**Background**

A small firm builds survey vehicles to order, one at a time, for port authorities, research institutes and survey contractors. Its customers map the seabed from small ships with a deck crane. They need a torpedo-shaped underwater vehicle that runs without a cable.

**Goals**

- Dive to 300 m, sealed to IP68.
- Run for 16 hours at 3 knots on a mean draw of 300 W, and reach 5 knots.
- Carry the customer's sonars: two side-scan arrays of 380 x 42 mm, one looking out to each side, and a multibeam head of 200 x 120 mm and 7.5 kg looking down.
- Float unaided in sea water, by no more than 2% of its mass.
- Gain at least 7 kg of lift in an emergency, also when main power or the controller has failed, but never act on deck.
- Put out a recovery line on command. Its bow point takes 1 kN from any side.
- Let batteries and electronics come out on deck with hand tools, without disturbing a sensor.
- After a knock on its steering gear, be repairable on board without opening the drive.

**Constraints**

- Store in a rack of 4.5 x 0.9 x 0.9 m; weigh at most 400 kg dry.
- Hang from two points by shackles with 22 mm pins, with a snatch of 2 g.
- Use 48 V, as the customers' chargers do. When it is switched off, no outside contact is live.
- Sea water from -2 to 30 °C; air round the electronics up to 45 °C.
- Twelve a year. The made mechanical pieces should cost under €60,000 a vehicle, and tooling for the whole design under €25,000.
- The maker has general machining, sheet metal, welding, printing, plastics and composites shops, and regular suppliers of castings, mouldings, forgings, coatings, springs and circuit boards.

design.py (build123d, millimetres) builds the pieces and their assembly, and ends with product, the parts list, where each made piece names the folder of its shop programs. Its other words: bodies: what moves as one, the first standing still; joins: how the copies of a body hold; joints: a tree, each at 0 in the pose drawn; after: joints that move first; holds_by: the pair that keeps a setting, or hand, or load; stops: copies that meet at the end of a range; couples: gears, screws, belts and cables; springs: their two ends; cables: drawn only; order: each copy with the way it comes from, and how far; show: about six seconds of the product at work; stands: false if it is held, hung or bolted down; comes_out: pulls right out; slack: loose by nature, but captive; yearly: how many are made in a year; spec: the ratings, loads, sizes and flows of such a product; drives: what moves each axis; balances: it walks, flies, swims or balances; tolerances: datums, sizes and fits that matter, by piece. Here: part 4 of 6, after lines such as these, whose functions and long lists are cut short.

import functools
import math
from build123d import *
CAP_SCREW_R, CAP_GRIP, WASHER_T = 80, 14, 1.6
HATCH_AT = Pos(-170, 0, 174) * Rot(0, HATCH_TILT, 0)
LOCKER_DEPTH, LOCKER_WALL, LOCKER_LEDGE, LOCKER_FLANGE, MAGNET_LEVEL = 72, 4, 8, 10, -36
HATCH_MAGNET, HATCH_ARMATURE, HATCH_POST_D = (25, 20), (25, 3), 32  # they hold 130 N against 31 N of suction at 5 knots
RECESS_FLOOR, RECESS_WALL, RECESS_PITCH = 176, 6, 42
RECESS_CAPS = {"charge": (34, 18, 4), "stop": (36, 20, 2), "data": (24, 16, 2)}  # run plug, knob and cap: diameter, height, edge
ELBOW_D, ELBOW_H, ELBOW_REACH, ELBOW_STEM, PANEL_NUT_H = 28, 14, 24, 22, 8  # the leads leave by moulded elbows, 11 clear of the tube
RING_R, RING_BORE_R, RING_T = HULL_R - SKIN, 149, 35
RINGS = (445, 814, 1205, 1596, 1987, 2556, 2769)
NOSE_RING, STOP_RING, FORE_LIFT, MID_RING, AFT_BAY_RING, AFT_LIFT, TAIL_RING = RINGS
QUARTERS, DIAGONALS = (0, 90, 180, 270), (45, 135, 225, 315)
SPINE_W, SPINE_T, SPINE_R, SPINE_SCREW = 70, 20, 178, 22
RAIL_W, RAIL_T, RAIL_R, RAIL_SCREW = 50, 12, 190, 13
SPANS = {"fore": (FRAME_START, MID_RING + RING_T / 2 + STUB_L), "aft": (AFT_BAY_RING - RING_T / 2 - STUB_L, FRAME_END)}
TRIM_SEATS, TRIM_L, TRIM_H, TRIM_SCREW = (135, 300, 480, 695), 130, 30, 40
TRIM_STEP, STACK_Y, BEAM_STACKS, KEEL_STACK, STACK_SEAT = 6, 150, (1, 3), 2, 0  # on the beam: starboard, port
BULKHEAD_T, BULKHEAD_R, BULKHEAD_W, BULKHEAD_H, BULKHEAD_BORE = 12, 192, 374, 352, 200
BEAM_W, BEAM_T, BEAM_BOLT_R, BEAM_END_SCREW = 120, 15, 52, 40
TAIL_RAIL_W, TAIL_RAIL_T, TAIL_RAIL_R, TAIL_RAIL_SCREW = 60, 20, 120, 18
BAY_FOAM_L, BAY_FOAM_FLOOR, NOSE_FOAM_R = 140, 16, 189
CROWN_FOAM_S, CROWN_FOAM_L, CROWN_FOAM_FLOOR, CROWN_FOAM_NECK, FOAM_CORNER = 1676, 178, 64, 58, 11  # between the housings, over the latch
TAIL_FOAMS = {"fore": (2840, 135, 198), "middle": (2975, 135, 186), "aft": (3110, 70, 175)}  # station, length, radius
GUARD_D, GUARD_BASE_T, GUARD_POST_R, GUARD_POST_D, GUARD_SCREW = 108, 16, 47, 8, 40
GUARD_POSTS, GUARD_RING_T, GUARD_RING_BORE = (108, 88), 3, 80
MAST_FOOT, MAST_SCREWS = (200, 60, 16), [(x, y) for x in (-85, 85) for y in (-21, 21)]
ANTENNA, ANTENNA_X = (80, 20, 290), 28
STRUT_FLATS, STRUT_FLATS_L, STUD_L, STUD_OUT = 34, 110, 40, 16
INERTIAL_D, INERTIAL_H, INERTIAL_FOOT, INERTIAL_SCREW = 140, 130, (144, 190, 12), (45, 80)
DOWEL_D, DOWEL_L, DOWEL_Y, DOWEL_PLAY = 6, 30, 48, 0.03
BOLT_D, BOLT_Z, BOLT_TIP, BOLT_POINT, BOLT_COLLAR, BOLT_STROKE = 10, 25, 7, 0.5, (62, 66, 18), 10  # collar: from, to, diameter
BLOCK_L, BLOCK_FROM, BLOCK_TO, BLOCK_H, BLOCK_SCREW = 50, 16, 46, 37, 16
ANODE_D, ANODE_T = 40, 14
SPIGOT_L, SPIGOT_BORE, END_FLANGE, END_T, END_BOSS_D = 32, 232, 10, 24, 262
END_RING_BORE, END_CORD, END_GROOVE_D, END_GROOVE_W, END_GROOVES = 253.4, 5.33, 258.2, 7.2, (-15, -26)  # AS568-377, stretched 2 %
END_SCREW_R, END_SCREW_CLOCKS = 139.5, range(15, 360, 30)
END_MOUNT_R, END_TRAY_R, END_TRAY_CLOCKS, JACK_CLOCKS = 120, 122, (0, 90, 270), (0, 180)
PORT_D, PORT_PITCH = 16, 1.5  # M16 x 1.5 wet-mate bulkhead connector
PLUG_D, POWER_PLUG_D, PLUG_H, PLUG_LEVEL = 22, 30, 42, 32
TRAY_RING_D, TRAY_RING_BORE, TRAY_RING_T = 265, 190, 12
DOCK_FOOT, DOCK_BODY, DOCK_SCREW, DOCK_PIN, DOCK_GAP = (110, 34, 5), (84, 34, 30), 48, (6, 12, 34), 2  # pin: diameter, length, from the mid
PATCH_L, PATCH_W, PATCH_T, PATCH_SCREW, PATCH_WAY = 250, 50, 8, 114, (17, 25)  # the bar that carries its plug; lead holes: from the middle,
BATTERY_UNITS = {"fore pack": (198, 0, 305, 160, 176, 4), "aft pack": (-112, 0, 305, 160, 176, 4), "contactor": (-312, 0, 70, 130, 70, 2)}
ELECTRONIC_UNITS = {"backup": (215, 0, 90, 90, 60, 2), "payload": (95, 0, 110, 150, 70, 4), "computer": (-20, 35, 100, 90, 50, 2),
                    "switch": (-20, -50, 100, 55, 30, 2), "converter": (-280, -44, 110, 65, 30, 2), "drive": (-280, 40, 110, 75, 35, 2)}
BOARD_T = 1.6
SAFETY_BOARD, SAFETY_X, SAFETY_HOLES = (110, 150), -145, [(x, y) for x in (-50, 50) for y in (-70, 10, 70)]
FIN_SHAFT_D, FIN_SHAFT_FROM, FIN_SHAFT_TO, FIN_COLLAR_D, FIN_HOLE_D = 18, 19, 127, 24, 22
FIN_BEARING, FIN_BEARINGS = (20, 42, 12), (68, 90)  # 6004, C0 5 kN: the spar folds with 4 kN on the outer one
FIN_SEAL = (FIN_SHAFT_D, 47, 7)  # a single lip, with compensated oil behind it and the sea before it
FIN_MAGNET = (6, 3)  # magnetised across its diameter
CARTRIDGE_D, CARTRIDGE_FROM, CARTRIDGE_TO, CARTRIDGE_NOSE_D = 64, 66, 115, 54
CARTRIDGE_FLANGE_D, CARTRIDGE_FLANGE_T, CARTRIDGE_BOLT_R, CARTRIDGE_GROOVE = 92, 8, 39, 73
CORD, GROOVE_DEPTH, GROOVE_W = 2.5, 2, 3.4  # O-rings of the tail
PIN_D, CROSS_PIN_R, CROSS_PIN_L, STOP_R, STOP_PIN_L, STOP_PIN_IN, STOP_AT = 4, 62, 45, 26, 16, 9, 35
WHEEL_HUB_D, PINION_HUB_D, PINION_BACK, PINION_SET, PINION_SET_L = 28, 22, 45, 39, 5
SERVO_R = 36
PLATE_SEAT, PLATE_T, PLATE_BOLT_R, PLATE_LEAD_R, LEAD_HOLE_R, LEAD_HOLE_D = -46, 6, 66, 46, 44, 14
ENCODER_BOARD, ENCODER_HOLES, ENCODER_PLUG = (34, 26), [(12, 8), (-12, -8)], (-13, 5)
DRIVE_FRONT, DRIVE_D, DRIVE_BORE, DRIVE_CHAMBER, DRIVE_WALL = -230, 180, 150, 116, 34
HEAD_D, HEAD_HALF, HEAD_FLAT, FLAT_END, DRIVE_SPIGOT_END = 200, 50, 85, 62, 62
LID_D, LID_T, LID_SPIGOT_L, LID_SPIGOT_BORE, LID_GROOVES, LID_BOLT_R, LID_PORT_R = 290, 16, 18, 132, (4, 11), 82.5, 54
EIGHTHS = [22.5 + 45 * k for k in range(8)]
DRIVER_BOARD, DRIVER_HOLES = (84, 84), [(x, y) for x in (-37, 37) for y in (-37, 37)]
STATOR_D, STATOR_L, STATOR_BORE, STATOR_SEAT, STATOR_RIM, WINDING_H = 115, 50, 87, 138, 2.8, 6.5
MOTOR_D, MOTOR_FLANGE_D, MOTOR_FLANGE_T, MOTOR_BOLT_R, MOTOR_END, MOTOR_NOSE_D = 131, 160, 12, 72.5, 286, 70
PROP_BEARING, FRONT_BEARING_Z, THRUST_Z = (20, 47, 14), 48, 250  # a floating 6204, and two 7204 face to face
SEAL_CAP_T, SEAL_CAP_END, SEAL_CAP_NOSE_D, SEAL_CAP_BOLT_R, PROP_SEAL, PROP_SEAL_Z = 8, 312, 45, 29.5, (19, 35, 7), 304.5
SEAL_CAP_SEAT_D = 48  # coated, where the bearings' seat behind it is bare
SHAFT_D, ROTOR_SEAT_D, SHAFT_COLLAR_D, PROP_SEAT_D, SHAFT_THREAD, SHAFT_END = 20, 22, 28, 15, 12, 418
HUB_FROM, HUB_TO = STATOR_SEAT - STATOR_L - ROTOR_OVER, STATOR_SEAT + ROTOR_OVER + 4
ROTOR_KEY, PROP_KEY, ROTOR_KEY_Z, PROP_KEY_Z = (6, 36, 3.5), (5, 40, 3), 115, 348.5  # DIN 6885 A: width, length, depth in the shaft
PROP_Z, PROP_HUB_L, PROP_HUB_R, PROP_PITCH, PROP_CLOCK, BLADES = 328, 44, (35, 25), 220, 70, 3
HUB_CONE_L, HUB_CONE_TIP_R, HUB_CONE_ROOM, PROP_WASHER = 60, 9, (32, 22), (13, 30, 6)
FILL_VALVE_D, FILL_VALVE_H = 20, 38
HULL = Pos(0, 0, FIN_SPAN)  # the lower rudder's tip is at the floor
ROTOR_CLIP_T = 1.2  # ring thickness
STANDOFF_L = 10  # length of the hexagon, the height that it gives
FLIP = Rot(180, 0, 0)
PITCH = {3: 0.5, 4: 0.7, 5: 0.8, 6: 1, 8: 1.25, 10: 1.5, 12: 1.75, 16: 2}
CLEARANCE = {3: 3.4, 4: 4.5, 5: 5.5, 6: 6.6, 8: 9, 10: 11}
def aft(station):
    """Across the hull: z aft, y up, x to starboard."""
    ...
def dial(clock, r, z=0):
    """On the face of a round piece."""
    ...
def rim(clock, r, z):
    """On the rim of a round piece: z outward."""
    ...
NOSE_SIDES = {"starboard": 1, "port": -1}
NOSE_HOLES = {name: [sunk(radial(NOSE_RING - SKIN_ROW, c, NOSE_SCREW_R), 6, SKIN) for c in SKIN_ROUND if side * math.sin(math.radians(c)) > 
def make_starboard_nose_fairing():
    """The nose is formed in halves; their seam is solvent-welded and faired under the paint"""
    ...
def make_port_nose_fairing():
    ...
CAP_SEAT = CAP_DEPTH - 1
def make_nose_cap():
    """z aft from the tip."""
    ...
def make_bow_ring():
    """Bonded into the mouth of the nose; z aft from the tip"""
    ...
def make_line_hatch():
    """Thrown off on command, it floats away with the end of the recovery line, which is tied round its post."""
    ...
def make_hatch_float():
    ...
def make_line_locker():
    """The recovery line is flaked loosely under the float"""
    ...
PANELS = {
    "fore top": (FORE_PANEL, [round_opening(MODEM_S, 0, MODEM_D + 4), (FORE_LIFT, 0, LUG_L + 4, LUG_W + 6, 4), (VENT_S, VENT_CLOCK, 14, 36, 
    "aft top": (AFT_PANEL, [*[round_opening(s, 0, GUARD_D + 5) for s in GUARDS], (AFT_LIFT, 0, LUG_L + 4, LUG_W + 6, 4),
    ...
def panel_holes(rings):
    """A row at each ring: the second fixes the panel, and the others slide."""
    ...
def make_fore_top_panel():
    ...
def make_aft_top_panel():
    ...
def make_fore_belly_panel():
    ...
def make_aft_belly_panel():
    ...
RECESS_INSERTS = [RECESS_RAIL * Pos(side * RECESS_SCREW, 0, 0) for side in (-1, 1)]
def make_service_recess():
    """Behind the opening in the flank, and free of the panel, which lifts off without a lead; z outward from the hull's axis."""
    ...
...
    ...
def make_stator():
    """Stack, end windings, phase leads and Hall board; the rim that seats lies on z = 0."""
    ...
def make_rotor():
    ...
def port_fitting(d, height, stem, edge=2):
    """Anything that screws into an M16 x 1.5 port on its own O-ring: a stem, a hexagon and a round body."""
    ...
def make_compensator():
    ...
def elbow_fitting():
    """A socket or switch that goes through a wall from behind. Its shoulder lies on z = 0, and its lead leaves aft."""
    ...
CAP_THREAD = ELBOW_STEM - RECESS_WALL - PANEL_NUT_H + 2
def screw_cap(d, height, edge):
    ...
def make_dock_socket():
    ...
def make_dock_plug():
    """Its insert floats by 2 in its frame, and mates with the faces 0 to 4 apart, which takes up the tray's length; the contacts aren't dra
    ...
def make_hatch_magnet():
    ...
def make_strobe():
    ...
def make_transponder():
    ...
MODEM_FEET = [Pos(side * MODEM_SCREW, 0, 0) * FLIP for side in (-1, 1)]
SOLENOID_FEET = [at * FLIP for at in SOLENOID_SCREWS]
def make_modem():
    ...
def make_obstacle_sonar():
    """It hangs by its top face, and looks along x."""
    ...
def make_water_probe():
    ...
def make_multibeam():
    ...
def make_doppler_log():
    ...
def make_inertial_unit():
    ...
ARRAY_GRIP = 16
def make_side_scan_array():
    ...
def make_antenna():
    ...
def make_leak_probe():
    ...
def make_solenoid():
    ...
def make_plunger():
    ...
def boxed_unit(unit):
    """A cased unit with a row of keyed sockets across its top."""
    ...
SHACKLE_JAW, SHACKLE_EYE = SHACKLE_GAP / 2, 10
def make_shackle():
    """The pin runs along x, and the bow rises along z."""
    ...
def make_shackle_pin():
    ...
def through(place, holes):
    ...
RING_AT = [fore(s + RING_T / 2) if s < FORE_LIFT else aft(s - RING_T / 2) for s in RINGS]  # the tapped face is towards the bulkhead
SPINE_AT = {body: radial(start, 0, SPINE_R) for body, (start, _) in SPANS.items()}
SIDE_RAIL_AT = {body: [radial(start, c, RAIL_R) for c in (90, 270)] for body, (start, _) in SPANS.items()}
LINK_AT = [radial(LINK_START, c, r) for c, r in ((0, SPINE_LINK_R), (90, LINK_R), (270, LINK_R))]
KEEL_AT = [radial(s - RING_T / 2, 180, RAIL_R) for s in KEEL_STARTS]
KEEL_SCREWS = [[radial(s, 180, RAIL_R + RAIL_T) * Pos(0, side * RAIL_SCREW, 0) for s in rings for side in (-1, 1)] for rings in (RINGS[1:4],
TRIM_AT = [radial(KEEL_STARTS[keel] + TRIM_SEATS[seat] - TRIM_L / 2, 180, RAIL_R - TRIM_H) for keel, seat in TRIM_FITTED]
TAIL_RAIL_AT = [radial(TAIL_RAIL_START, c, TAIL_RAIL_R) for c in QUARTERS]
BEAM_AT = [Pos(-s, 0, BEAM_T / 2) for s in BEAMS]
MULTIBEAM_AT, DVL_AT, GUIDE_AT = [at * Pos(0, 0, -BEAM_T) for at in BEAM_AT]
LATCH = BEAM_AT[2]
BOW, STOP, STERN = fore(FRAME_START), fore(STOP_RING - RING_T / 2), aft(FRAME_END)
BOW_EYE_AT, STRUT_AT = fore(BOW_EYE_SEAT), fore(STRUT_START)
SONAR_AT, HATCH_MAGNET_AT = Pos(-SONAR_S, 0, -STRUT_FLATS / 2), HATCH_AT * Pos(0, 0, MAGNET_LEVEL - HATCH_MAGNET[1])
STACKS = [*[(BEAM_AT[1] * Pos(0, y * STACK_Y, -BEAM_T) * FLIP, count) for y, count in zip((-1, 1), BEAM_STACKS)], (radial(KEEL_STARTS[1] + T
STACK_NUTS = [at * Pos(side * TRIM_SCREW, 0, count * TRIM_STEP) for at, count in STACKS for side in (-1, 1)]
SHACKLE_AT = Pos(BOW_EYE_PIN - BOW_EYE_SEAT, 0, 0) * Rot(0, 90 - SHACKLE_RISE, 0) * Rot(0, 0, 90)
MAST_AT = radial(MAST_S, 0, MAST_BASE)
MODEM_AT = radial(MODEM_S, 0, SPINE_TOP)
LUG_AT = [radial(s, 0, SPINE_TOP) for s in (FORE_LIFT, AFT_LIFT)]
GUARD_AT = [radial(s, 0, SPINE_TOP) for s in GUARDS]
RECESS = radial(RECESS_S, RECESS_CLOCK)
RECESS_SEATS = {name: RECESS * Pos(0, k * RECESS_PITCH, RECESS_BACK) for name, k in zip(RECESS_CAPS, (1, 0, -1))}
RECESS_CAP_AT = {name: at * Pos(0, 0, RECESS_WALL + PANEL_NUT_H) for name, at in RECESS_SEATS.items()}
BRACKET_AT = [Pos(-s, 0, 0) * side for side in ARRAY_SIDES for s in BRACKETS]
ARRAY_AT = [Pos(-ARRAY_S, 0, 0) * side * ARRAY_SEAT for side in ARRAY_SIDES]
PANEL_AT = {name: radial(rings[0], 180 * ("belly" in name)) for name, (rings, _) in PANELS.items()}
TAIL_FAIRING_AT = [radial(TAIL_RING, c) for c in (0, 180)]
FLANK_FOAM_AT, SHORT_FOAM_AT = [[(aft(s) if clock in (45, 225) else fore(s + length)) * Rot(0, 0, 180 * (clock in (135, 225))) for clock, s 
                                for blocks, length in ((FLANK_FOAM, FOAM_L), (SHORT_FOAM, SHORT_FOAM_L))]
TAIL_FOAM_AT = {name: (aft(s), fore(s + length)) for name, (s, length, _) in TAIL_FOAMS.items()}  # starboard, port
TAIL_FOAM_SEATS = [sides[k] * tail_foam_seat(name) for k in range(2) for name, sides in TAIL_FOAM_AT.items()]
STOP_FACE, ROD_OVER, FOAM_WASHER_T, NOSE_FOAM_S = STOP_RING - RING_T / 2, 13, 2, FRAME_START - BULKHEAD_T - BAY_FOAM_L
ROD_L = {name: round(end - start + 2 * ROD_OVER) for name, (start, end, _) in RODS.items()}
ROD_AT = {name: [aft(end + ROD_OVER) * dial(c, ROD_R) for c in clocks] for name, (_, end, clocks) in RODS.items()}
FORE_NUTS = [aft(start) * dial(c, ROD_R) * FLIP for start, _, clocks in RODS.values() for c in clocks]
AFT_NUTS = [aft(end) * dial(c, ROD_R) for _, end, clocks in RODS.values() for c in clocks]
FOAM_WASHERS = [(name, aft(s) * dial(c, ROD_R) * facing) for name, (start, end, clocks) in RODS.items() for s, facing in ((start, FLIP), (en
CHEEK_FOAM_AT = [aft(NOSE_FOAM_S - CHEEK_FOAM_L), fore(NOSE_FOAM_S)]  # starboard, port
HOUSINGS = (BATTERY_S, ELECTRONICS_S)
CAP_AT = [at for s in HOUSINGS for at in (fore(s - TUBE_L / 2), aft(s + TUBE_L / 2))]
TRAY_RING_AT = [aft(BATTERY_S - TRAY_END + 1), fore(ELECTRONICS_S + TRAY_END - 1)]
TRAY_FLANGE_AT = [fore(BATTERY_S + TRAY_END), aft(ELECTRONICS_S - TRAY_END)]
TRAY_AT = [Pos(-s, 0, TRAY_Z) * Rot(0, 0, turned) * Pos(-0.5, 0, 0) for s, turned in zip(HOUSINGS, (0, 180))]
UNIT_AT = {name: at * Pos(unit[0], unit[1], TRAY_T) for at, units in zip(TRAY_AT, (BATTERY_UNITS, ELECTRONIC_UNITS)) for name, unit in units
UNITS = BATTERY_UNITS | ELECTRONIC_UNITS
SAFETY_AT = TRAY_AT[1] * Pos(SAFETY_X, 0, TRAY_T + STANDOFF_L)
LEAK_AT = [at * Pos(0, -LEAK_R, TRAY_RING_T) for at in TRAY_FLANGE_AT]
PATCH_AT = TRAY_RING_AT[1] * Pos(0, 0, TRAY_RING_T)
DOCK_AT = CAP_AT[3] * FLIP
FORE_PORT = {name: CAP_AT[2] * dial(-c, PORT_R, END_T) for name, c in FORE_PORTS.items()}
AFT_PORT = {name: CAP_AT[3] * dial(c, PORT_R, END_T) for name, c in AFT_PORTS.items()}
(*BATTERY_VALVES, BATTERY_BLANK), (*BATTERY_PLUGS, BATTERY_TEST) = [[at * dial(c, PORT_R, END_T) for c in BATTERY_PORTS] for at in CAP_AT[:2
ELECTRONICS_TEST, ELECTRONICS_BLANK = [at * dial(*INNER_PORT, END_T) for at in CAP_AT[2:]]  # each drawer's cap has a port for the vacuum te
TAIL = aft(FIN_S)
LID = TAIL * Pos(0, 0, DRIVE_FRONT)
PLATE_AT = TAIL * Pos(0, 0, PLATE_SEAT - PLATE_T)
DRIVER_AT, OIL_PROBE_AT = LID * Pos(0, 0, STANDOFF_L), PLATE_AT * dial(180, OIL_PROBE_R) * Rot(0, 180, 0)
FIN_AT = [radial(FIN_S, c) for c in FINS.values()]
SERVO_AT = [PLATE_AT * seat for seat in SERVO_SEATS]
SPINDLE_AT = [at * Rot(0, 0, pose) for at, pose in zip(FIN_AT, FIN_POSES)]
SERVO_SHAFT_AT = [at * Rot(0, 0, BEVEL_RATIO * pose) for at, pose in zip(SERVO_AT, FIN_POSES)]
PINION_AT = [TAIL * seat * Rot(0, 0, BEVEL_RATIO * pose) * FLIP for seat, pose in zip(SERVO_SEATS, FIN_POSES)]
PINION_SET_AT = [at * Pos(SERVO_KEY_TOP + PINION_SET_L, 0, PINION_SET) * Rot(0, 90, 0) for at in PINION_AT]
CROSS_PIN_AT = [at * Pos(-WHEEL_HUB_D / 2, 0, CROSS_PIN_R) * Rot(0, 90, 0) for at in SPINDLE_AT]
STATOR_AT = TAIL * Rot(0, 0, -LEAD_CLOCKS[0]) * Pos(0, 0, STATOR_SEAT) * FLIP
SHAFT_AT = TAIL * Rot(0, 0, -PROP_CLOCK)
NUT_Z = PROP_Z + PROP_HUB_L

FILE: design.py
CONE_SET_AT = SHAFT_AT * rim(0, SHAFT_THREAD / 2 + CONE_SET_L, NUT_Z + CONE_SET_Z)
POWER_AT = [BATTERY_PLUGS[0], FORE_PORT["power"], AFT_PORT["thruster"], LID * LID_PORTS["thruster"]]
CONNECTOR_AT = [BATTERY_PLUGS[1], *[at for name, at in (FORE_PORT | AFT_PORT).items() if name not in ("switch", "spare", "power", "thruster")], LID * LID_PORTS["control"]]
ANODE_AT = [*[LATCH * at for at in BEAM_ANODES], *[LID * at for at in LID_ANODES], *[at * Pos(0, 0, END_T) for at in CAP_AT]]
INSERT_AT = ([aft(0) * dial(c, CAP_SCREW_R, CAP_SEAT) * FLIP for c in QUARTERS] + [MAST_AT * Pos(x, y, 0) * FLIP for x, y in MAST_SCREWS]
             + [at * seat for at in BRACKET_AT for seat in BRACKET_INSERTS] + [RECESS * seat for seat in RECESS_INSERTS])
SKIN_SCREWS = {"nose": [hole["at"] for holes in NOSE_HOLES.values() for hole in holes], **{name: through(PANEL_AT[name], panel_holes(rings)) for name, (rings, _) in PANELS.items()},
               "tail top": through(TAIL_FAIRING_AT[0], TAIL_SCREW_HOLES), "tail belly": through(TAIL_FAIRING_AT[1], TAIL_SCREW_HOLES)}

if __name__ == "__main__":
    fin, ring_frame, liner, flank_foam, cheek_foam = make_fin(), make_ring_frame(), make_ring_liner(), make_flank_foam(), make_cheek_foam()
    fore_rail, aft_rail, bay_link, elbow, dowel = make_fore_side_rail(), make_aft_side_rail(), make_bay_link(), elbow_fitting(), disc(DOWEL_D, DOWEL_L, 0.6)
    keel_rail, tail_rail, trim_weight, sensor_beam = make_keel_rail(), make_tail_rail(), make_trim_weight(), make_sensor_beam()
    bulkhead, lifting_eye, guard_base, guard_ring, bracket = make_bulkhead(), make_lifting_eye(), make_guard_base(), make_guard_ring(), make_array_bracket()
    long_post, short_post, array, short_foam = make_long_guard_post(), make_short_guard_post(), make_side_scan_array(), make_short_foam()
    pressure_tube, battery_cap, connector_cap, tray_ring = make_pressure_tube(), make_battery_cap(), make_connector_cap(), make_tray_ring()
    tray_flange, leak_probe = make_tray_flange(), make_leak_probe()
    cartridge, fin_shaft, wheel, pinion = make_fin_cartridge(), make_fin_shaft(), make_bevel_wheel(), make_bevel_pinion()
    servo_motor, servo_shaft, bush = make_servo_motor(), make_servo_shaft(), make_cable_bush()
    encoder_board, pack, spacer, trim_plate = make_fin_encoder_board(), boxed_unit(UNITS["fore pack"]), make_standoff(), make_trim_plate()
    fore_foam, middle_foam, aft_foam = make_fore_tail_foam(), make_middle_tail_foam(), make_aft_tail_foam()
    fin_outer, fin_inner, prop_outer, prop_inner = [bearing_ring(size, outer) for size in (FIN_BEARING, PROP_BEARING) for outer in (True, False)]
    fin_seal, fin_clip, fin_magnet, bearing_spacer = shaft_seal(*FIN_SEAL), make_fin_clip_ring(), disc(*FIN_MAGNET), make_bearing_spacer()
    cross_pin, stop_pin, set_screw = disc(PIN_D, CROSS_PIN_L, 0.4), disc(PIN_D, STOP_PIN_L, 0.4), rod(4, PINION_SET_L, 0.45)
    cap_ring, lid_ring, cartridge_ring = o_ring(END_GROOVE_D, END_CORD), o_ring(DRIVE_BORE - 2 * GROOVE_DEPTH, CORD), o_ring(CARTRIDGE_D - 2 * GROOVE_DEPTH, CORD)
    connector, power_connector, relief_valve = port_fitting(PLUG_D, PLUG_H, END_T), port_fitting(POWER_PLUG_D, PLUG_H, END_T), port_fitting(24, 22, END_T)
    screw_plug, fin_spar, spar_pin = port_fitting(18, 9, LID_T - 2, 1), make_fin_spar(), make_spar_pin()
    insert, anode, foam_washer = make_insert(), tube(CLEARANCE[6], ANODE_D, ANODE_T), tube(8.4, 24, FOAM_WASHER_T)
    cap_washer, block_washer = tube(6.4, 12, WASHER_T), tube(6.4, 18, WASHER_T)
    lock_nut, stack_nut, panel_nut = nut(8, 13, 6.8, 2.4), nut(6, 10, 5.2, 1.8), nut(PORT_D, 24, PANEL_NUT_H)
    rods = {name: rod(8, length) for name, length in ROD_L.items()}
    top_screw, board_tapper, post_tapper = button_screw(12), tapping_screw(2.2, 6.5), tapping_screw(2.9, 13)
    assembly = Compound(children=[
        make_starboard_nose_fairing(),  # Starboard nose fairing
        make_port_nose_fairing(),  # Port nose fairing
        aft(0) * make_nose_cap(),  # Nose cap
        aft(0) * make_bow_ring(),  # Bow ring
        HATCH_AT * make_line_hatch(),  # Line hatch
        HATCH_AT * make_line_locker(),  # Line locker
        HATCH_AT * Pos(0, 0, MAGNET_LEVEL) * make_hatch_float(),  # Hatch float
        HATCH_MAGNET_AT * make_hatch_magnet(),  # Hatch magnet
        HATCH_AT * Pos(0, 0, MAGNET_LEVEL) * disc(*HATCH_ARMATURE),  # Hatch armature
        PANEL_AT["fore top"] * make_fore_top_panel(),  # Fore top panel
        PANEL_AT["aft top"] * make_aft_top_panel(),  # Aft top panel
        PANEL_AT["fore belly"] * make_fore_belly_panel(),  # Fore belly panel
        PANEL_AT["aft belly"] * make_aft_belly_panel(),  # Aft belly panel
        TAIL_FAIRING_AT[0] * make_tail_top_fairing(),  # Tail top fairing
        TAIL_FAIRING_AT[1] * make_tail_belly_fairing(),  # Tail belly fairing
        *[at * sunk_screw(6, 20) for places in SKIN_SCREWS.values() for at in places],  # Skin screw
        *[aft(0) * dial(c, CAP_SCREW_R, CAP_SEAT - CAP_GRIP) * FLIP * cap_washer for c in QUARTERS],  # Nose cap washer
        *[aft(0) * dial(c, CAP_SCREW_R, CAP_SEAT - CAP_GRIP - WASHER_T) * FLIP * socket_screw(6, 25) for c in QUARTERS],  # Nose cap screw
        *[at * insert for at in INSERT_AT],  # Insert
        RECESS * make_service_recess(),  # Service recess
        *[SIDE_RAIL_AT["aft"][0] * at * sunk_screw(6, 20) for at in SIDE_RECESS_SCREWS],  # Recess screw
        RECESS_SEATS["charge"] * elbow,  # Charge socket
        RECESS_SEATS["stop"] * elbow,  # Stop switch
        RECESS_SEATS["data"] * elbow,  # Data socket
        *[at * Pos(0, 0, RECESS_WALL) * panel_nut for at in RECESS_SEATS.values()],  # Panel nut
        RECESS_CAP_AT["charge"] * screw_cap(*RECESS_CAPS["charge"]),  # Run plug
        RECESS_CAP_AT["stop"] * screw_cap(*RECESS_CAPS["stop"]),  # Stop knob
        RECESS_CAP_AT["data"] * screw_cap(*RECESS_CAPS["data"]),  # Data cap
        MAST_AT * make_mast(),  # Mast
        MAST_AT * Pos(ANTENNA_X, 0, 0) * make_antenna(),  # Antenna
        *[MAST_AT * Pos(x, y, -TAIL_RAIL_T) * FLIP * socket_screw(6, 30) for x, y in MAST_SCREWS],  # Mast screw
        MODEM_AT * make_modem(),  # Acoustic modem
        *[MODEM_AT * Pos(0, 0, -SPINE_T) * at * socket_screw(6, 30) for at in MODEM_FEET],  # Modem screw
        *[at * lifting_eye for at in LUG_AT],  # Lifting eye
        *[place * sunk_screw(10, 30) for at in LUG_AT for place in through(at, LUG_HOLES)],  # Lifting eye screw
        *[at * guard_base for at in GUARD_AT],  # Guard base
        *[GUARD_AT[0] * dial(c, GUARD_POST_R, GUARD_BASE_T) * long_post for c in DIAGONALS],  # Long guard post
        *[GUARD_AT[1] * dial(c, GUARD_POST_R, GUARD_BASE_T) * short_post for c in DIAGONALS],  # Short guard post
        *[at * Pos(0, 0, GUARD_BASE_T + h) * guard_ring for at, h in zip(GUARD_AT, GUARD_POSTS)],  # Guard ring
        *[at * dial(c, GUARD_POST_R) * FLIP * sunk_screw(5, 25) for at in GUARD_AT for c in DIAGONALS],  # Guard post screw
        *[at * dial(c, GUARD_POST_R, GUARD_BASE_T + h + GUARD_RING_T) * top_screw for at, h in zip(GUARD_AT, GUARD_POSTS) for c in DIAGONALS],  # Guard ring screw
        *[at * Pos(side * GUARD_SCREW, 0, GUARD_BASE_T) * sunk_screw(6, 25) for at in GUARD_AT for side in (-1, 1)],  # Guard base screw
        GUARD_AT[0] * Pos(0, 0, GUARD_BASE_T) * make_strobe(),  # Strobe
        GUARD_AT[1] * Pos(0, 0, GUARD_BASE_T) * make_transponder(),  # Transponder
        BOW_EYE_AT * make_bow_eye(),  # Bow eye
        BOW_EYE_AT * rim(180, 8 + EYE_SET_L, EYE_SET_Z) * rod(5, EYE_SET_L, 0.5),  # Eye set screw
        BOW_EYE_AT * Pos(0, 0, STUD_OUT) * rod(16, STUD_L, 1.2),  # Eye stud
        STRUT_AT * make_bow_strut(),  # Bow strut
        *[BOW * at * sunk_screw(10, 30) for at in STRUT_BOLTS],  # Strut screw
        SHACKLE_AT * make_shackle(),  # Shackle
        SHACKLE_AT * Pos(SHACKLE_JAW + SHACKLE_EYE, 0, 0) * Rot(0, 90, 30) * make_shackle_pin(),  # Shackle pin
        *[at * array for at in ARRAY_AT],  # Side-scan array
        *[at * bracket for at in BRACKET_AT],  # Array bracket
        *[at * ARRAY_SEAT * Pos(0, 0, ARRAY_GRIP) * socket_screw(6, 25) for at in BRACKET_AT],  # Array screw
        *[rail * at * sunk_screw(6, 20) for rail in SIDE_RAIL_AT["aft"] for at in SIDE_BRACKET_SCREWS],  # Bracket screw
        *[at * ring_frame for at in RING_AT],  # Ring frame
        *[aft(s - RING_T / 2) * liner for s in RINGS],  # Ring liner
        SPINE_AT["fore"] * make_fore_spine(),  # Fore spine
        SPINE_AT["aft"] * make_aft_spine(),  # Aft spine
        *[SPINE_AT[body] * at * sunk_screw(8, 35) for body in SPANS for at in SPINE_RING_SCREWS[body]],  # Spine screw
        *[at * fore_rail for at in SIDE_RAIL_AT["fore"]],  # Fore side rail
        *[at * aft_rail for at in SIDE_RAIL_AT["aft"]],  # Aft side rail
        *[rail * at * sunk_screw(8, 25) for body in SPANS for rail in SIDE_RAIL_AT[body] for at in SIDE_RING_SCREWS[body]],  # Side rail screw
        *[at * bay_link for at in LINK_AT],  # Bay link
        *[SPINE_AT[body] * at * sunk_screw(8, 35) for body in SPANS for at in SPINE_LINK_SCREWS[body]],  # Spine link screw
        *[SIDE_RAIL_AT[body][side] * at * sunk_screw(8, 25) for side in range(2) for body in SPANS for at in SIDE_LINK_SCREWS[body]],  # Side link screw
        *[at * keel_rail for at in KEEL_AT],  # Keel rail
        *[at * sunk_screw(8, 25) for places in KEEL_SCREWS for at in places],  # Keel screw
        *[at * trim_weight for at in TRIM_AT],  # Trim weight
        *[place * Pos(0, 0, RAIL_T) * sunk_screw(6, 25) for at in TRIM_AT for place in through(at, TRIM_HOLES)],  # Trim screw
        *[at * Pos(TRIM_L / 2, 0, k * TRIM_STEP) * trim_plate for at, count in STACKS for k in range(count)],  # Trim plate
        *[BEAM_AT[1] * at * hex_screw(50) for at in STACK_STUDS],  # Beam stack screw
        *[STACKS[2][0] * Pos(side * TRIM_SCREW, 0, -RAIL_T) * FLIP * sunk_screw(6, 40) for side in (-1, 1)],  # Keel stack screw
        *[at * stack_nut for at in STACK_NUTS],  # Stack nut
        *[at * sensor_beam for at in BEAM_AT[:2]],  # Sensor beam
        LATCH * make_latch_beam(),  # Latch beam
        *[rail * at * sunk_screw(6, 25) for rail in SIDE_RAIL_AT["fore"] for at in SIDE_BEAM_SCREWS],  # Beam screw
        *[link * at * sunk_screw(6, 25) for link in LINK_AT[1:] for at in LINK_BEAM_SCREWS],  # Latch beam screw
        *[at * seat * Pos(0, 0, -(BEAM_T + DOWEL_L) / 2) * dowel for at in BEAM_AT[:2] for seat in DOWELS],  # Sensor dowel
        *[at * bolt * sunk_screw(6, 25) for at in BEAM_AT[:2] for bolt in BEAM_BOLTS],  # Hanger screw
        *[LATCH * bolt * socket_screw(6, 30) for bolt in BEAM_BOLTS],  # Guide screw
        MULTIBEAM_AT * make_multibeam(),  # Multibeam sonar
        DVL_AT * make_doppler_log(),  # Doppler log
        BEAM_AT[1] * make_inertial_unit(),  # Inertial unit
        *[BEAM_AT[1] * at * Pos(0, 0, INERTIAL_FOOT[2]) * socket_screw(6, 25) for at in INERTIAL_SCREWS],  # Inertial unit screw
        BOW * make_bow_bulkhead(),  # Bow bulkhead
        *[BOW * at * sunk_screw(8, 60) for at in BOW_BOLTS],  # Bow bolt
        *[BOW * at * Pos(0, 0, -BULKHEAD_T - RING_T) * FLIP * lock_nut for at in BOW_BOLTS],  # Bow nut
        SONAR_AT * make_obstacle_sonar(),  # Obstacle sonar
        *[STRUT_AT * at * socket_screw(6, 45) for at in SONAR_SCREWS],  # Sonar screw
        BOW * PROBE_SEAT * make_water_probe(),  # Water probe
        *[BOW * at * Pos(0, 0, -BULKHEAD_T) * FLIP * socket_screw(6, 25) for at in BOW_SENSOR_SCREWS],  # Sensor screw
        *[at * bulkhead for at in (STOP, STERN)],  # Bulkhead
        *[at * place * sunk_screw(8, 30) for at in (STOP, STERN) for place in BULKHEAD_SCREWS],  # Bulkhead screw
        *[at * dial(c, END_MOUNT_R, BULKHEAD_T) * socket_screw(8, 25) for at in (STOP, STERN) for c in DIAGONALS],  # Housing bolt
        TAIL_RAIL_AT[0] * make_mast_rail(),  # Mast rail
        *[at * tail_rail for at in TAIL_RAIL_AT[1:]],  # Tail rail
        *[STERN * at * FLIP * sunk_screw(8, 25) for at in TAIL_RAIL_ENDS],  # Tail rail screw
        *[LID * at * socket_screw(8, 30) for at in TAIL_RAIL_ENDS],  # Tail bolt
        *[at * flank_foam for at in FLANK_FOAM_AT],  # Flank foam
        *[at * short_foam for at in SHORT_FOAM_AT],  # Short foam
        aft(NOSE_RING + RING_T / 2) * make_bay_foam(),  # Bay foam
        aft(NOSE_RING + RING_T / 2 + BAY_FOAM_L) * make_arch_foam(),  # Arch foam
        *[at * cheek_foam for at in CHEEK_FOAM_AT],  # Cheek foam
        BOW * Pos(0, 0, BULKHEAD_T) * make_nose_foam(),  # Nose foam
        aft(CROWN_FOAM_S) * make_crown_foam(),  # Crown foam
        *[at * fore_foam for at in TAIL_FOAM_AT["fore"]],  # Fore tail foam
        *[at * middle_foam for at in TAIL_FOAM_AT["middle"]],  # Middle tail foam
        *[at * aft_foam for at in TAIL_FOAM_AT["aft"]],  # Aft tail foam
        *[at * block_washer for at in TAIL_FOAM_SEATS],  # Tail foam washer
        *[at * Pos(0, 0, WASHER_T) * socket_screw(6, 40) for at in TAIL_FOAM_SEATS],  # Tail foam screw
        *[at * rods["Long fore rod"] for at in ROD_AT["Long fore rod"]],  # Long fore rod
        *[at * rods["Fore rod"] for at in ROD_AT["Fore rod"]],  # Fore rod
        *[at * rods["Long aft rod"] for at in ROD_AT["Long aft rod"]],  # Long aft rod
        *[at * rods["Recess rod"] for at in ROD_AT["Recess rod"]],  # Recess rod
        *[at * rods["Aft rod"] for at in ROD_AT["Aft rod"]],  # Aft rod
        *[at * rods["Bow rod"] for at in ROD_AT["Bow rod"]],  # Bow rod
        *[at * lock_nut for at in FORE_NUTS],  # Fore rod nut
        *[at * lock_nut for at in AFT_NUTS],  # Aft rod nut
        *[at * FLIP * foam_washer for _, at in FOAM_WASHERS],  # Foam washer
        *[at * anode for at in ANODE_AT],  # Anode
        *[at * Pos(0, 0, ANODE_T) * socket_screw(6, 25) for at in ANODE_AT],  # Anode screw
        LATCH * make_drop_weight(),  # Drop weight
        GUIDE_AT * make_weight_guide(),  # Weight guide
        LATCH * make_latch_block(),  # Latch block
        *[LATCH * Pos(0, 0, BLOCK_H) * at * block_washer for at in BLOCK_SCREWS],  # Latch block washer
        *[LATCH * Pos(0, 0, BLOCK_H + WASHER_T) * at * socket_screw(6, 50) for at in BLOCK_SCREWS],  # Latch block screw
        LATCH * BOLT_AXIS * make_latch_bolt(),  # Latch bolt
        LATCH * BOLT_AXIS * Pos(0, 0, BOLT_COLLAR[1]) * make_latch_spring(),  # Latch spring
        LATCH * make_solenoid(),  # Solenoid
        LATCH * BOLT_AXIS * make_plunger(),  # Solenoid plunger
        *[LATCH * Pos(0, 0, -BEAM_T) * at * socket_screw(6, 25) for at in SOLENOID_FEET],  # Solenoid screw
        *[aft(s) * pressure_tube for s in HOUSINGS],  # Pressure tube
        *[at * battery_cap for at in CAP_AT[:2]],  # Battery cap
        *[at * connector_cap for at in CAP_AT[2:]],  # Connector cap
        *[at * Pos(0, 0, z + END_GROOVE_W / 2) * cap_ring for at in CAP_AT for z in END_GROOVES],  # Cap O-ring
        *[at * dial(c, END_SCREW_R, END_FLANGE) * socket_screw(6, 25) for at in CAP_AT for c in END_SCREW_CLOCKS],  # Cap screw
        *[at * connector for at in CONNECTOR_AT],  # Wet connector
        *[at * power_connector for at in POWER_AT],  # Power connector
        *[at * relief_valve for at in (*BATTERY_VALVES, BATTERY_TEST, ELECTRONICS_TEST)],  # Vent valve
        *[at * screw_plug for at in (BATTERY_BLANK, ELECTRONICS_BLANK, FORE_PORT["spare"])],  # Blanking plug
        FORE_PORT["switch"] * port_fitting(24, 40, END_T),  # Pressure switch
        *[at * tray_ring for at in TRAY_RING_AT],  # Tray ring
        PATCH_AT * make_plug_bracket(),  # Plug bracket
        *[PATCH_AT * Pos(0, 0, PATCH_T) * at * socket_screw(5, 16) for at in PATCH_SCREWS + DOCK_SCREWS],  # Plug bracket screw
        PATCH_AT * FLIP * make_dock_plug(),  # Dock plug
        DOCK_AT * make_dock_socket(),  # Dock socket
        *[DOCK_AT * Pos(0, 0, DOCK_FOOT[2]) * at * socket_screw(5, 12) for at in DOCK_SCREWS],  # Dock socket screw
        *[at * tray_flange for at in TRAY_FLANGE_AT],  # Tray flange
        *[at * dial(c, END_TRAY_R, TRAY_RING_T) * socket_screw(5, 20) for at in TRAY_FLANGE_AT for c in END_TRAY_CLOCKS],  # Tray flange screw
        TRAY_AT[0] * make_battery_tray(),  # Battery tray
        TRAY_AT[1] * make_electronics_tray(),  # Electronics tray
        *[at * tab * socket_screw(5, 16) for at in TRAY_AT for tab in TRAY_TAB_SCREWS],  # Tray screw
        *[UNIT_AT[name] * pack for name in ("fore pack", "aft pack")],  # Battery pack
        UNIT_AT["contactor"] * boxed_unit(UNITS["contactor"]),  # Contactor
        UNIT_AT["backup"] * boxed_unit(UNITS["backup"]),  # Backup battery
        UNIT_AT["payload"] * boxed_unit(UNITS["payload"]),  # Payload computer
        UNIT_AT["computer"] * boxed_unit(UNITS["computer"]),  # Vehicle computer
        UNIT_AT["switch"] * boxed_unit(UNITS["switch"]),  # Network hub
        UNIT_AT["converter"] * boxed_unit(UNITS["converter"]),  # Converter
        UNIT_AT["drive"] * boxed_unit(UNITS["drive"]),  # Thruster driver
        *[at * Pos(x, y, 0) * FLIP * socket_screw(5, 12) for at, units in zip(TRAY_AT, (BATTERY_UNITS, ELECTRONIC_UNITS)) for x, y in tray_feet(units)],  # Unit screw
        *[at * leak_probe for at in (*LEAK_AT, OIL_PROBE_AT)],  # Leak probe

        SAFETY_AT * make_safety_board(),  # Safety board
        DRIVER_AT * make_fin_driver_board(),  # Fin driver board
        *[at * Pos(x, y, -STANDOFF_L) * spacer for at, holes in ((SAFETY_AT, SAFETY_HOLES), (DRIVER_AT, DRIVER_HOLES)) for x, y in holes],  # Standoff
        *[at * Pos(x, y, BOARD_T) * socket_screw(3, 6) for at, holes in ((SAFETY_AT, SAFETY_HOLES), (DRIVER_AT, DRIVER_HOLES)) for x, y in holes],  # Board screw
        TAIL * make_tail_housing(),  # Tail housing
        LID * make_tail_lid(),  # Tail lid
        *[LID * Pos(0, 0, z + GROOVE_W / 2) * lid_ring for z in LID_GROOVES],  # Lid O-ring
        *[LID * dial(c, LID_BOLT_R, -LID_T) * FLIP * socket_screw(6, 30) for c in EIGHTHS],  # Lid screw
        LID * LID_PORTS["fill"] * screw_plug,  # Fill plug
        LID * LID_PORTS["valve"] * port_fitting(FILL_VALVE_D, FILL_VALVE_H, LID_T - 2),  # Fill valve
        LID * LID_PORTS["compensator"] * make_compensator(),  # Oil compensator
        PLATE_AT * make_servo_plate(),  # Servo plate
        *[PLATE_AT * dial(c, PLATE_BOLT_R) * FLIP * socket_screw(5, 16) for c in DIAGONALS],  # Servo plate screw
        *[PLATE_AT * dial(c, PLATE_LEAD_R) * bush for c in LEAD_CLOCKS],  # Cable bush
        *[at * servo_motor for at in SERVO_AT],  # Fin motor
        *[at * servo_shaft for at in SERVO_SHAFT_AT],  # Fin motor shaft
        *[at * Pos(0, 0, PLATE_T) * bolt * socket_screw(4, 12) for at in SERVO_AT for bolt in SERVO_BOLTS],  # Fin motor screw
        *[at * pinion for at in PINION_AT],  # Bevel pinion
        *[at * set_screw for at in PINION_SET_AT],  # Pinion set screw
        TAIL * make_encoder_post(),  # Encoder post
        *[PLATE_AT * Pos(x, y, 0) * FLIP * post_tapper for x, y in POST_SCREWS],  # Encoder post screw
        *[TAIL * seat * encoder_board for seat in ENCODER_SEATS],  # Fin encoder board
        *[TAIL * seat * Pos(x, y, BOARD_T) * board_tapper for seat in ENCODER_SEATS for x, y in ENCODER_HOLES],  # Encoder screw
        *[at * cartridge for at in FIN_AT],  # Fin cartridge
        *[at * Pos(0, 0, CARTRIDGE_GROOVE + GROOVE_W / 2) * cartridge_ring for at in FIN_AT],  # Cartridge O-ring
        *[at * Pos(0, 0, FLANGE_TOP) * bolt * socket_screw(5, 16) for at in FIN_AT for bolt in CARTRIDGE_BOLTS],  # Cartridge screw
        *[at * pin * Pos(0, 0, -STOP_PIN_IN) * stop_pin for at in FIN_AT for pin in STOP_PINS],  # Stop pin
        *[at * fin_shaft for at in SPINDLE_AT],  # Fin shaft
        *[at * Pos(0, 0, r) * fin_outer for at in FIN_AT for r in FIN_BEARINGS],  # Fin bearing outer ring
        *[at * Pos(0, 0, r) * fin_inner for at in FIN_AT for r in FIN_BEARINGS],  # Fin bearing inner ring
        *[at * Pos(0, 0, FIN_COLLAR[0] + 0.05) * bearing_spacer for at in FIN_AT],  # Bearing spacer
        *[at * Pos(0, 0, FIN_CLIP_R) * fin_clip for at in FIN_AT],  # Fin circlip
        *[at * Pos(0, 0, CARTRIDGE_TO) * FLIP * fin_seal for at in FIN_AT],  # Fin shaft seal
        *[at * Pos(0, 0, SERVO_R) * wheel for at in SPINDLE_AT],  # Bevel wheel
        *[at * cross_pin for at in CROSS_PIN_AT],  # Cross pin
        *[at * Pos(0, 0, FIN_SHAFT_FROM) * fin_magnet for at in FIN_AT],  # Encoder magnet
        *[at * fin_spar for at in SPINDLE_AT],  # Fin spar
        *[at * SPAR_PIN_AT * spar_pin for at in SPINDLE_AT],  # Spar pin
        SPINDLE_AT[0] * fin,  # Top fin
        *[at * fin for at in SPINDLE_AT[1:]],  # Fin
        *[at * FIN_SCREW_AT * sunk_screw(5, 25) for at in SPINDLE_AT],  # Fin screw
        TAIL * make_motor_housing(),  # Motor housing
        TAIL * Pos(0, 0, DRIVE_GROOVE_Z + GROOVE_W / 2) * o_ring(STATOR_D - 2 * GROOVE_DEPTH, CORD),  # Motor O-ring
        *[TAIL * dial(c, MOTOR_BOLT_R, HEAD_HALF + MOTOR_FLANGE_T) * socket_screw(6, 25) for c in DIAGONALS],  # Motor housing screw
        STATOR_AT * make_stator(),  # Thruster stator
        STATOR_AT * make_rotor(),  # Thruster rotor
        SHAFT_AT * Rot(0, 0, 90) * make_rotor_hub(),  # Rotor hub
        SHAFT_AT * make_propeller_shaft(),  # Propeller shaft
        SHAFT_AT * KEY_SEATS[0] * parallel_key(*ROTOR_KEY[:2]),  # Rotor key
        SHAFT_AT * KEY_SEATS[1] * parallel_key(*PROP_KEY[:2]),  # Propeller key
        SHAFT_AT * Pos(0, 0, HUB_FROM - ROTOR_CLIP_T) * make_rotor_clip_ring(),  # Rotor circlip
        SHAFT_AT * Pos(0, 0, THRUST_END) * make_thrust_clip_ring(),  # Thrust circlip
        TAIL * Pos(0, 0, FRONT_BEARING_Z) * prop_outer,  # Front bearing outer ring
        TAIL * Pos(0, 0, FRONT_BEARING_Z) * prop_inner,  # Front bearing inner ring
        *[TAIL * Pos(0, 0, THRUST_Z + k * PROP_BEARING[2]) * prop_outer for k in range(2)],  # Thrust bearing outer ring
        *[TAIL * Pos(0, 0, THRUST_Z + k * PROP_BEARING[2]) * prop_inner for k in range(2)],  # Thrust bearing inner ring
        TAIL * make_seal_cap(),  # Seal cap
        TAIL * Pos(0, 0, SEAL_CAP_GROOVE + GROOVE_W / 2) * o_ring(SEAL_CAP_SEAT_D - 2 * GROOVE_DEPTH, CORD),  # Seal cap O-ring
        TAIL * Pos(0, 0, PROP_SEAL_Z + PROP_SEAL[2]) * FLIP * shaft_seal(*PROP_SEAL),  # Propeller shaft seal
        *[at * sunk_screw(5, 16) for at in through(TAIL, SEAL_CAP_HOLES)],  # Seal cap screw
        SHAFT_AT * Pos(0, 0, PROP_SHOULDER) * make_thrust_washer(),  # Thrust washer
        SHAFT_AT * Pos(0, 0, PROP_Z) * make_propeller(),  # Propeller
        SHAFT_AT * Pos(0, 0, NUT_Z) * tube(*PROP_WASHER),  # Propeller washer
        SHAFT_AT * Pos(0, 0, NUT_Z + PROP_WASHER[2]) * nut(SHAFT_THREAD, 18, 10.8, 3.6),  # Propeller nut
        SHAFT_AT * Pos(0, 0, NUT_Z) * make_hub_cone(),  # Hub cone
        CONE_SET_AT * rod(4, CONE_SET_L, 0.45),  # Cone set screw
    ])
    assembly.move(HULL)


# ================================================================ the product
def spot(place, x=0, y=0, z=0):
    """A point of that place, above the floor."""
    return (HULL * place * Pos(x, y, z)).position


def way(place):
    return [round(v, 5) for v in place.z_axis.direction]


def point(station, y, z):
    return spot(Pos(-station, y, z))


def some(name, last, first=1):
    return [f"{name}-{k}" for k in range(first, last + 1)]


def share(name, each, k):
    """The copies that belong to the k-th of several like units."""
    return some(name, each * k, each * (k - 1) + 1)


def made(name, material, finish, **more):
    return {name: {"folder": name.lower().replace(" ", "_"), "material": material, "finish": finish, **more}}


def screws(standard, *names, finish="stainless steel"):
    return {name: {"bought": standard, "material": "stainless steel 316", "finish": finish} for name in names}


def unit(name, sold_as, grams, finish, material="aluminium", **more):
    return {name: {"bought": sold_as, "grams": grams, "finish": finish, "material": material, **more}}


def thread(place, d, length, male=False, pitch=None):
    return {"male": male, "d": d, "pitch": pitch or PITCH[d], "from": list(place.position), "to": list((place * Pos(0, 0, -length)).position)}


def stem(length):
    return [thread(Pos(0, 0, 0), PORT_D, length, True, PORT_PITCH)]


def cased(name, key, sold_as, grams, finish="black anodised aluminium"):
    return unit(name, sold_as, grams, finish, threads=[thread(Pos(x, y, 0) * FLIP, 5, 10) for x, y in unit_feet(UNITS[key])])


def rubber(name, sold_as):
    return {name: {"bought": sold_as, "material": "rubber NBR", "finish": "black rubber"}}


def rings(name, sold_as):
    return {f"{name} {side} ring": {"bought": sold_as, "finish": "steel"} for side in ("outer", "inner")}


ALU, STAINLESS, ACETAL = "aluminium 6061-T6", "stainless steel 316", "acetal (POM)"
YELLOW, PALE, HARD, CLEAR_ALU = "#f5c40f paint", "#dcc596 paint", "dark grey anodised aluminium", "anodised aluminium"
SOLENOID = "subsea pull solenoid 24 V with economiser: 80 N over a stroke of 10 at 40 W, holds 350 N seated at 12 W"
FIN_MOTOR = "brushless planetary gear motor 42 mm with built-in driver, 24 V, 60 rpm, 5 N m, 3.2 A at most, keyed shaft in ball bearings, vented for running in oil at 40 bar"
DOCK_POLES = "rack-and-panel docking connector with guide pins, 8 poles of 50 A and 72 of 5 A"
ELBOW_THREAD, CAP_THREADS = [thread(Pos(0, 0, ELBOW_STEM), PORT_D, ELBOW_STEM, True, PORT_PITCH)], [thread(FLIP, PORT_D, CAP_THREAD, False, PORT_PITCH)]
TAIL_FOAM_NAMES = [f"{name.capitalize()} tail foam" for name in TAIL_FOAMS]
NOSE_HALVES = [f"{side.capitalize()} nose fairing" for side in NOSE_SIDES]
PIECES = {}
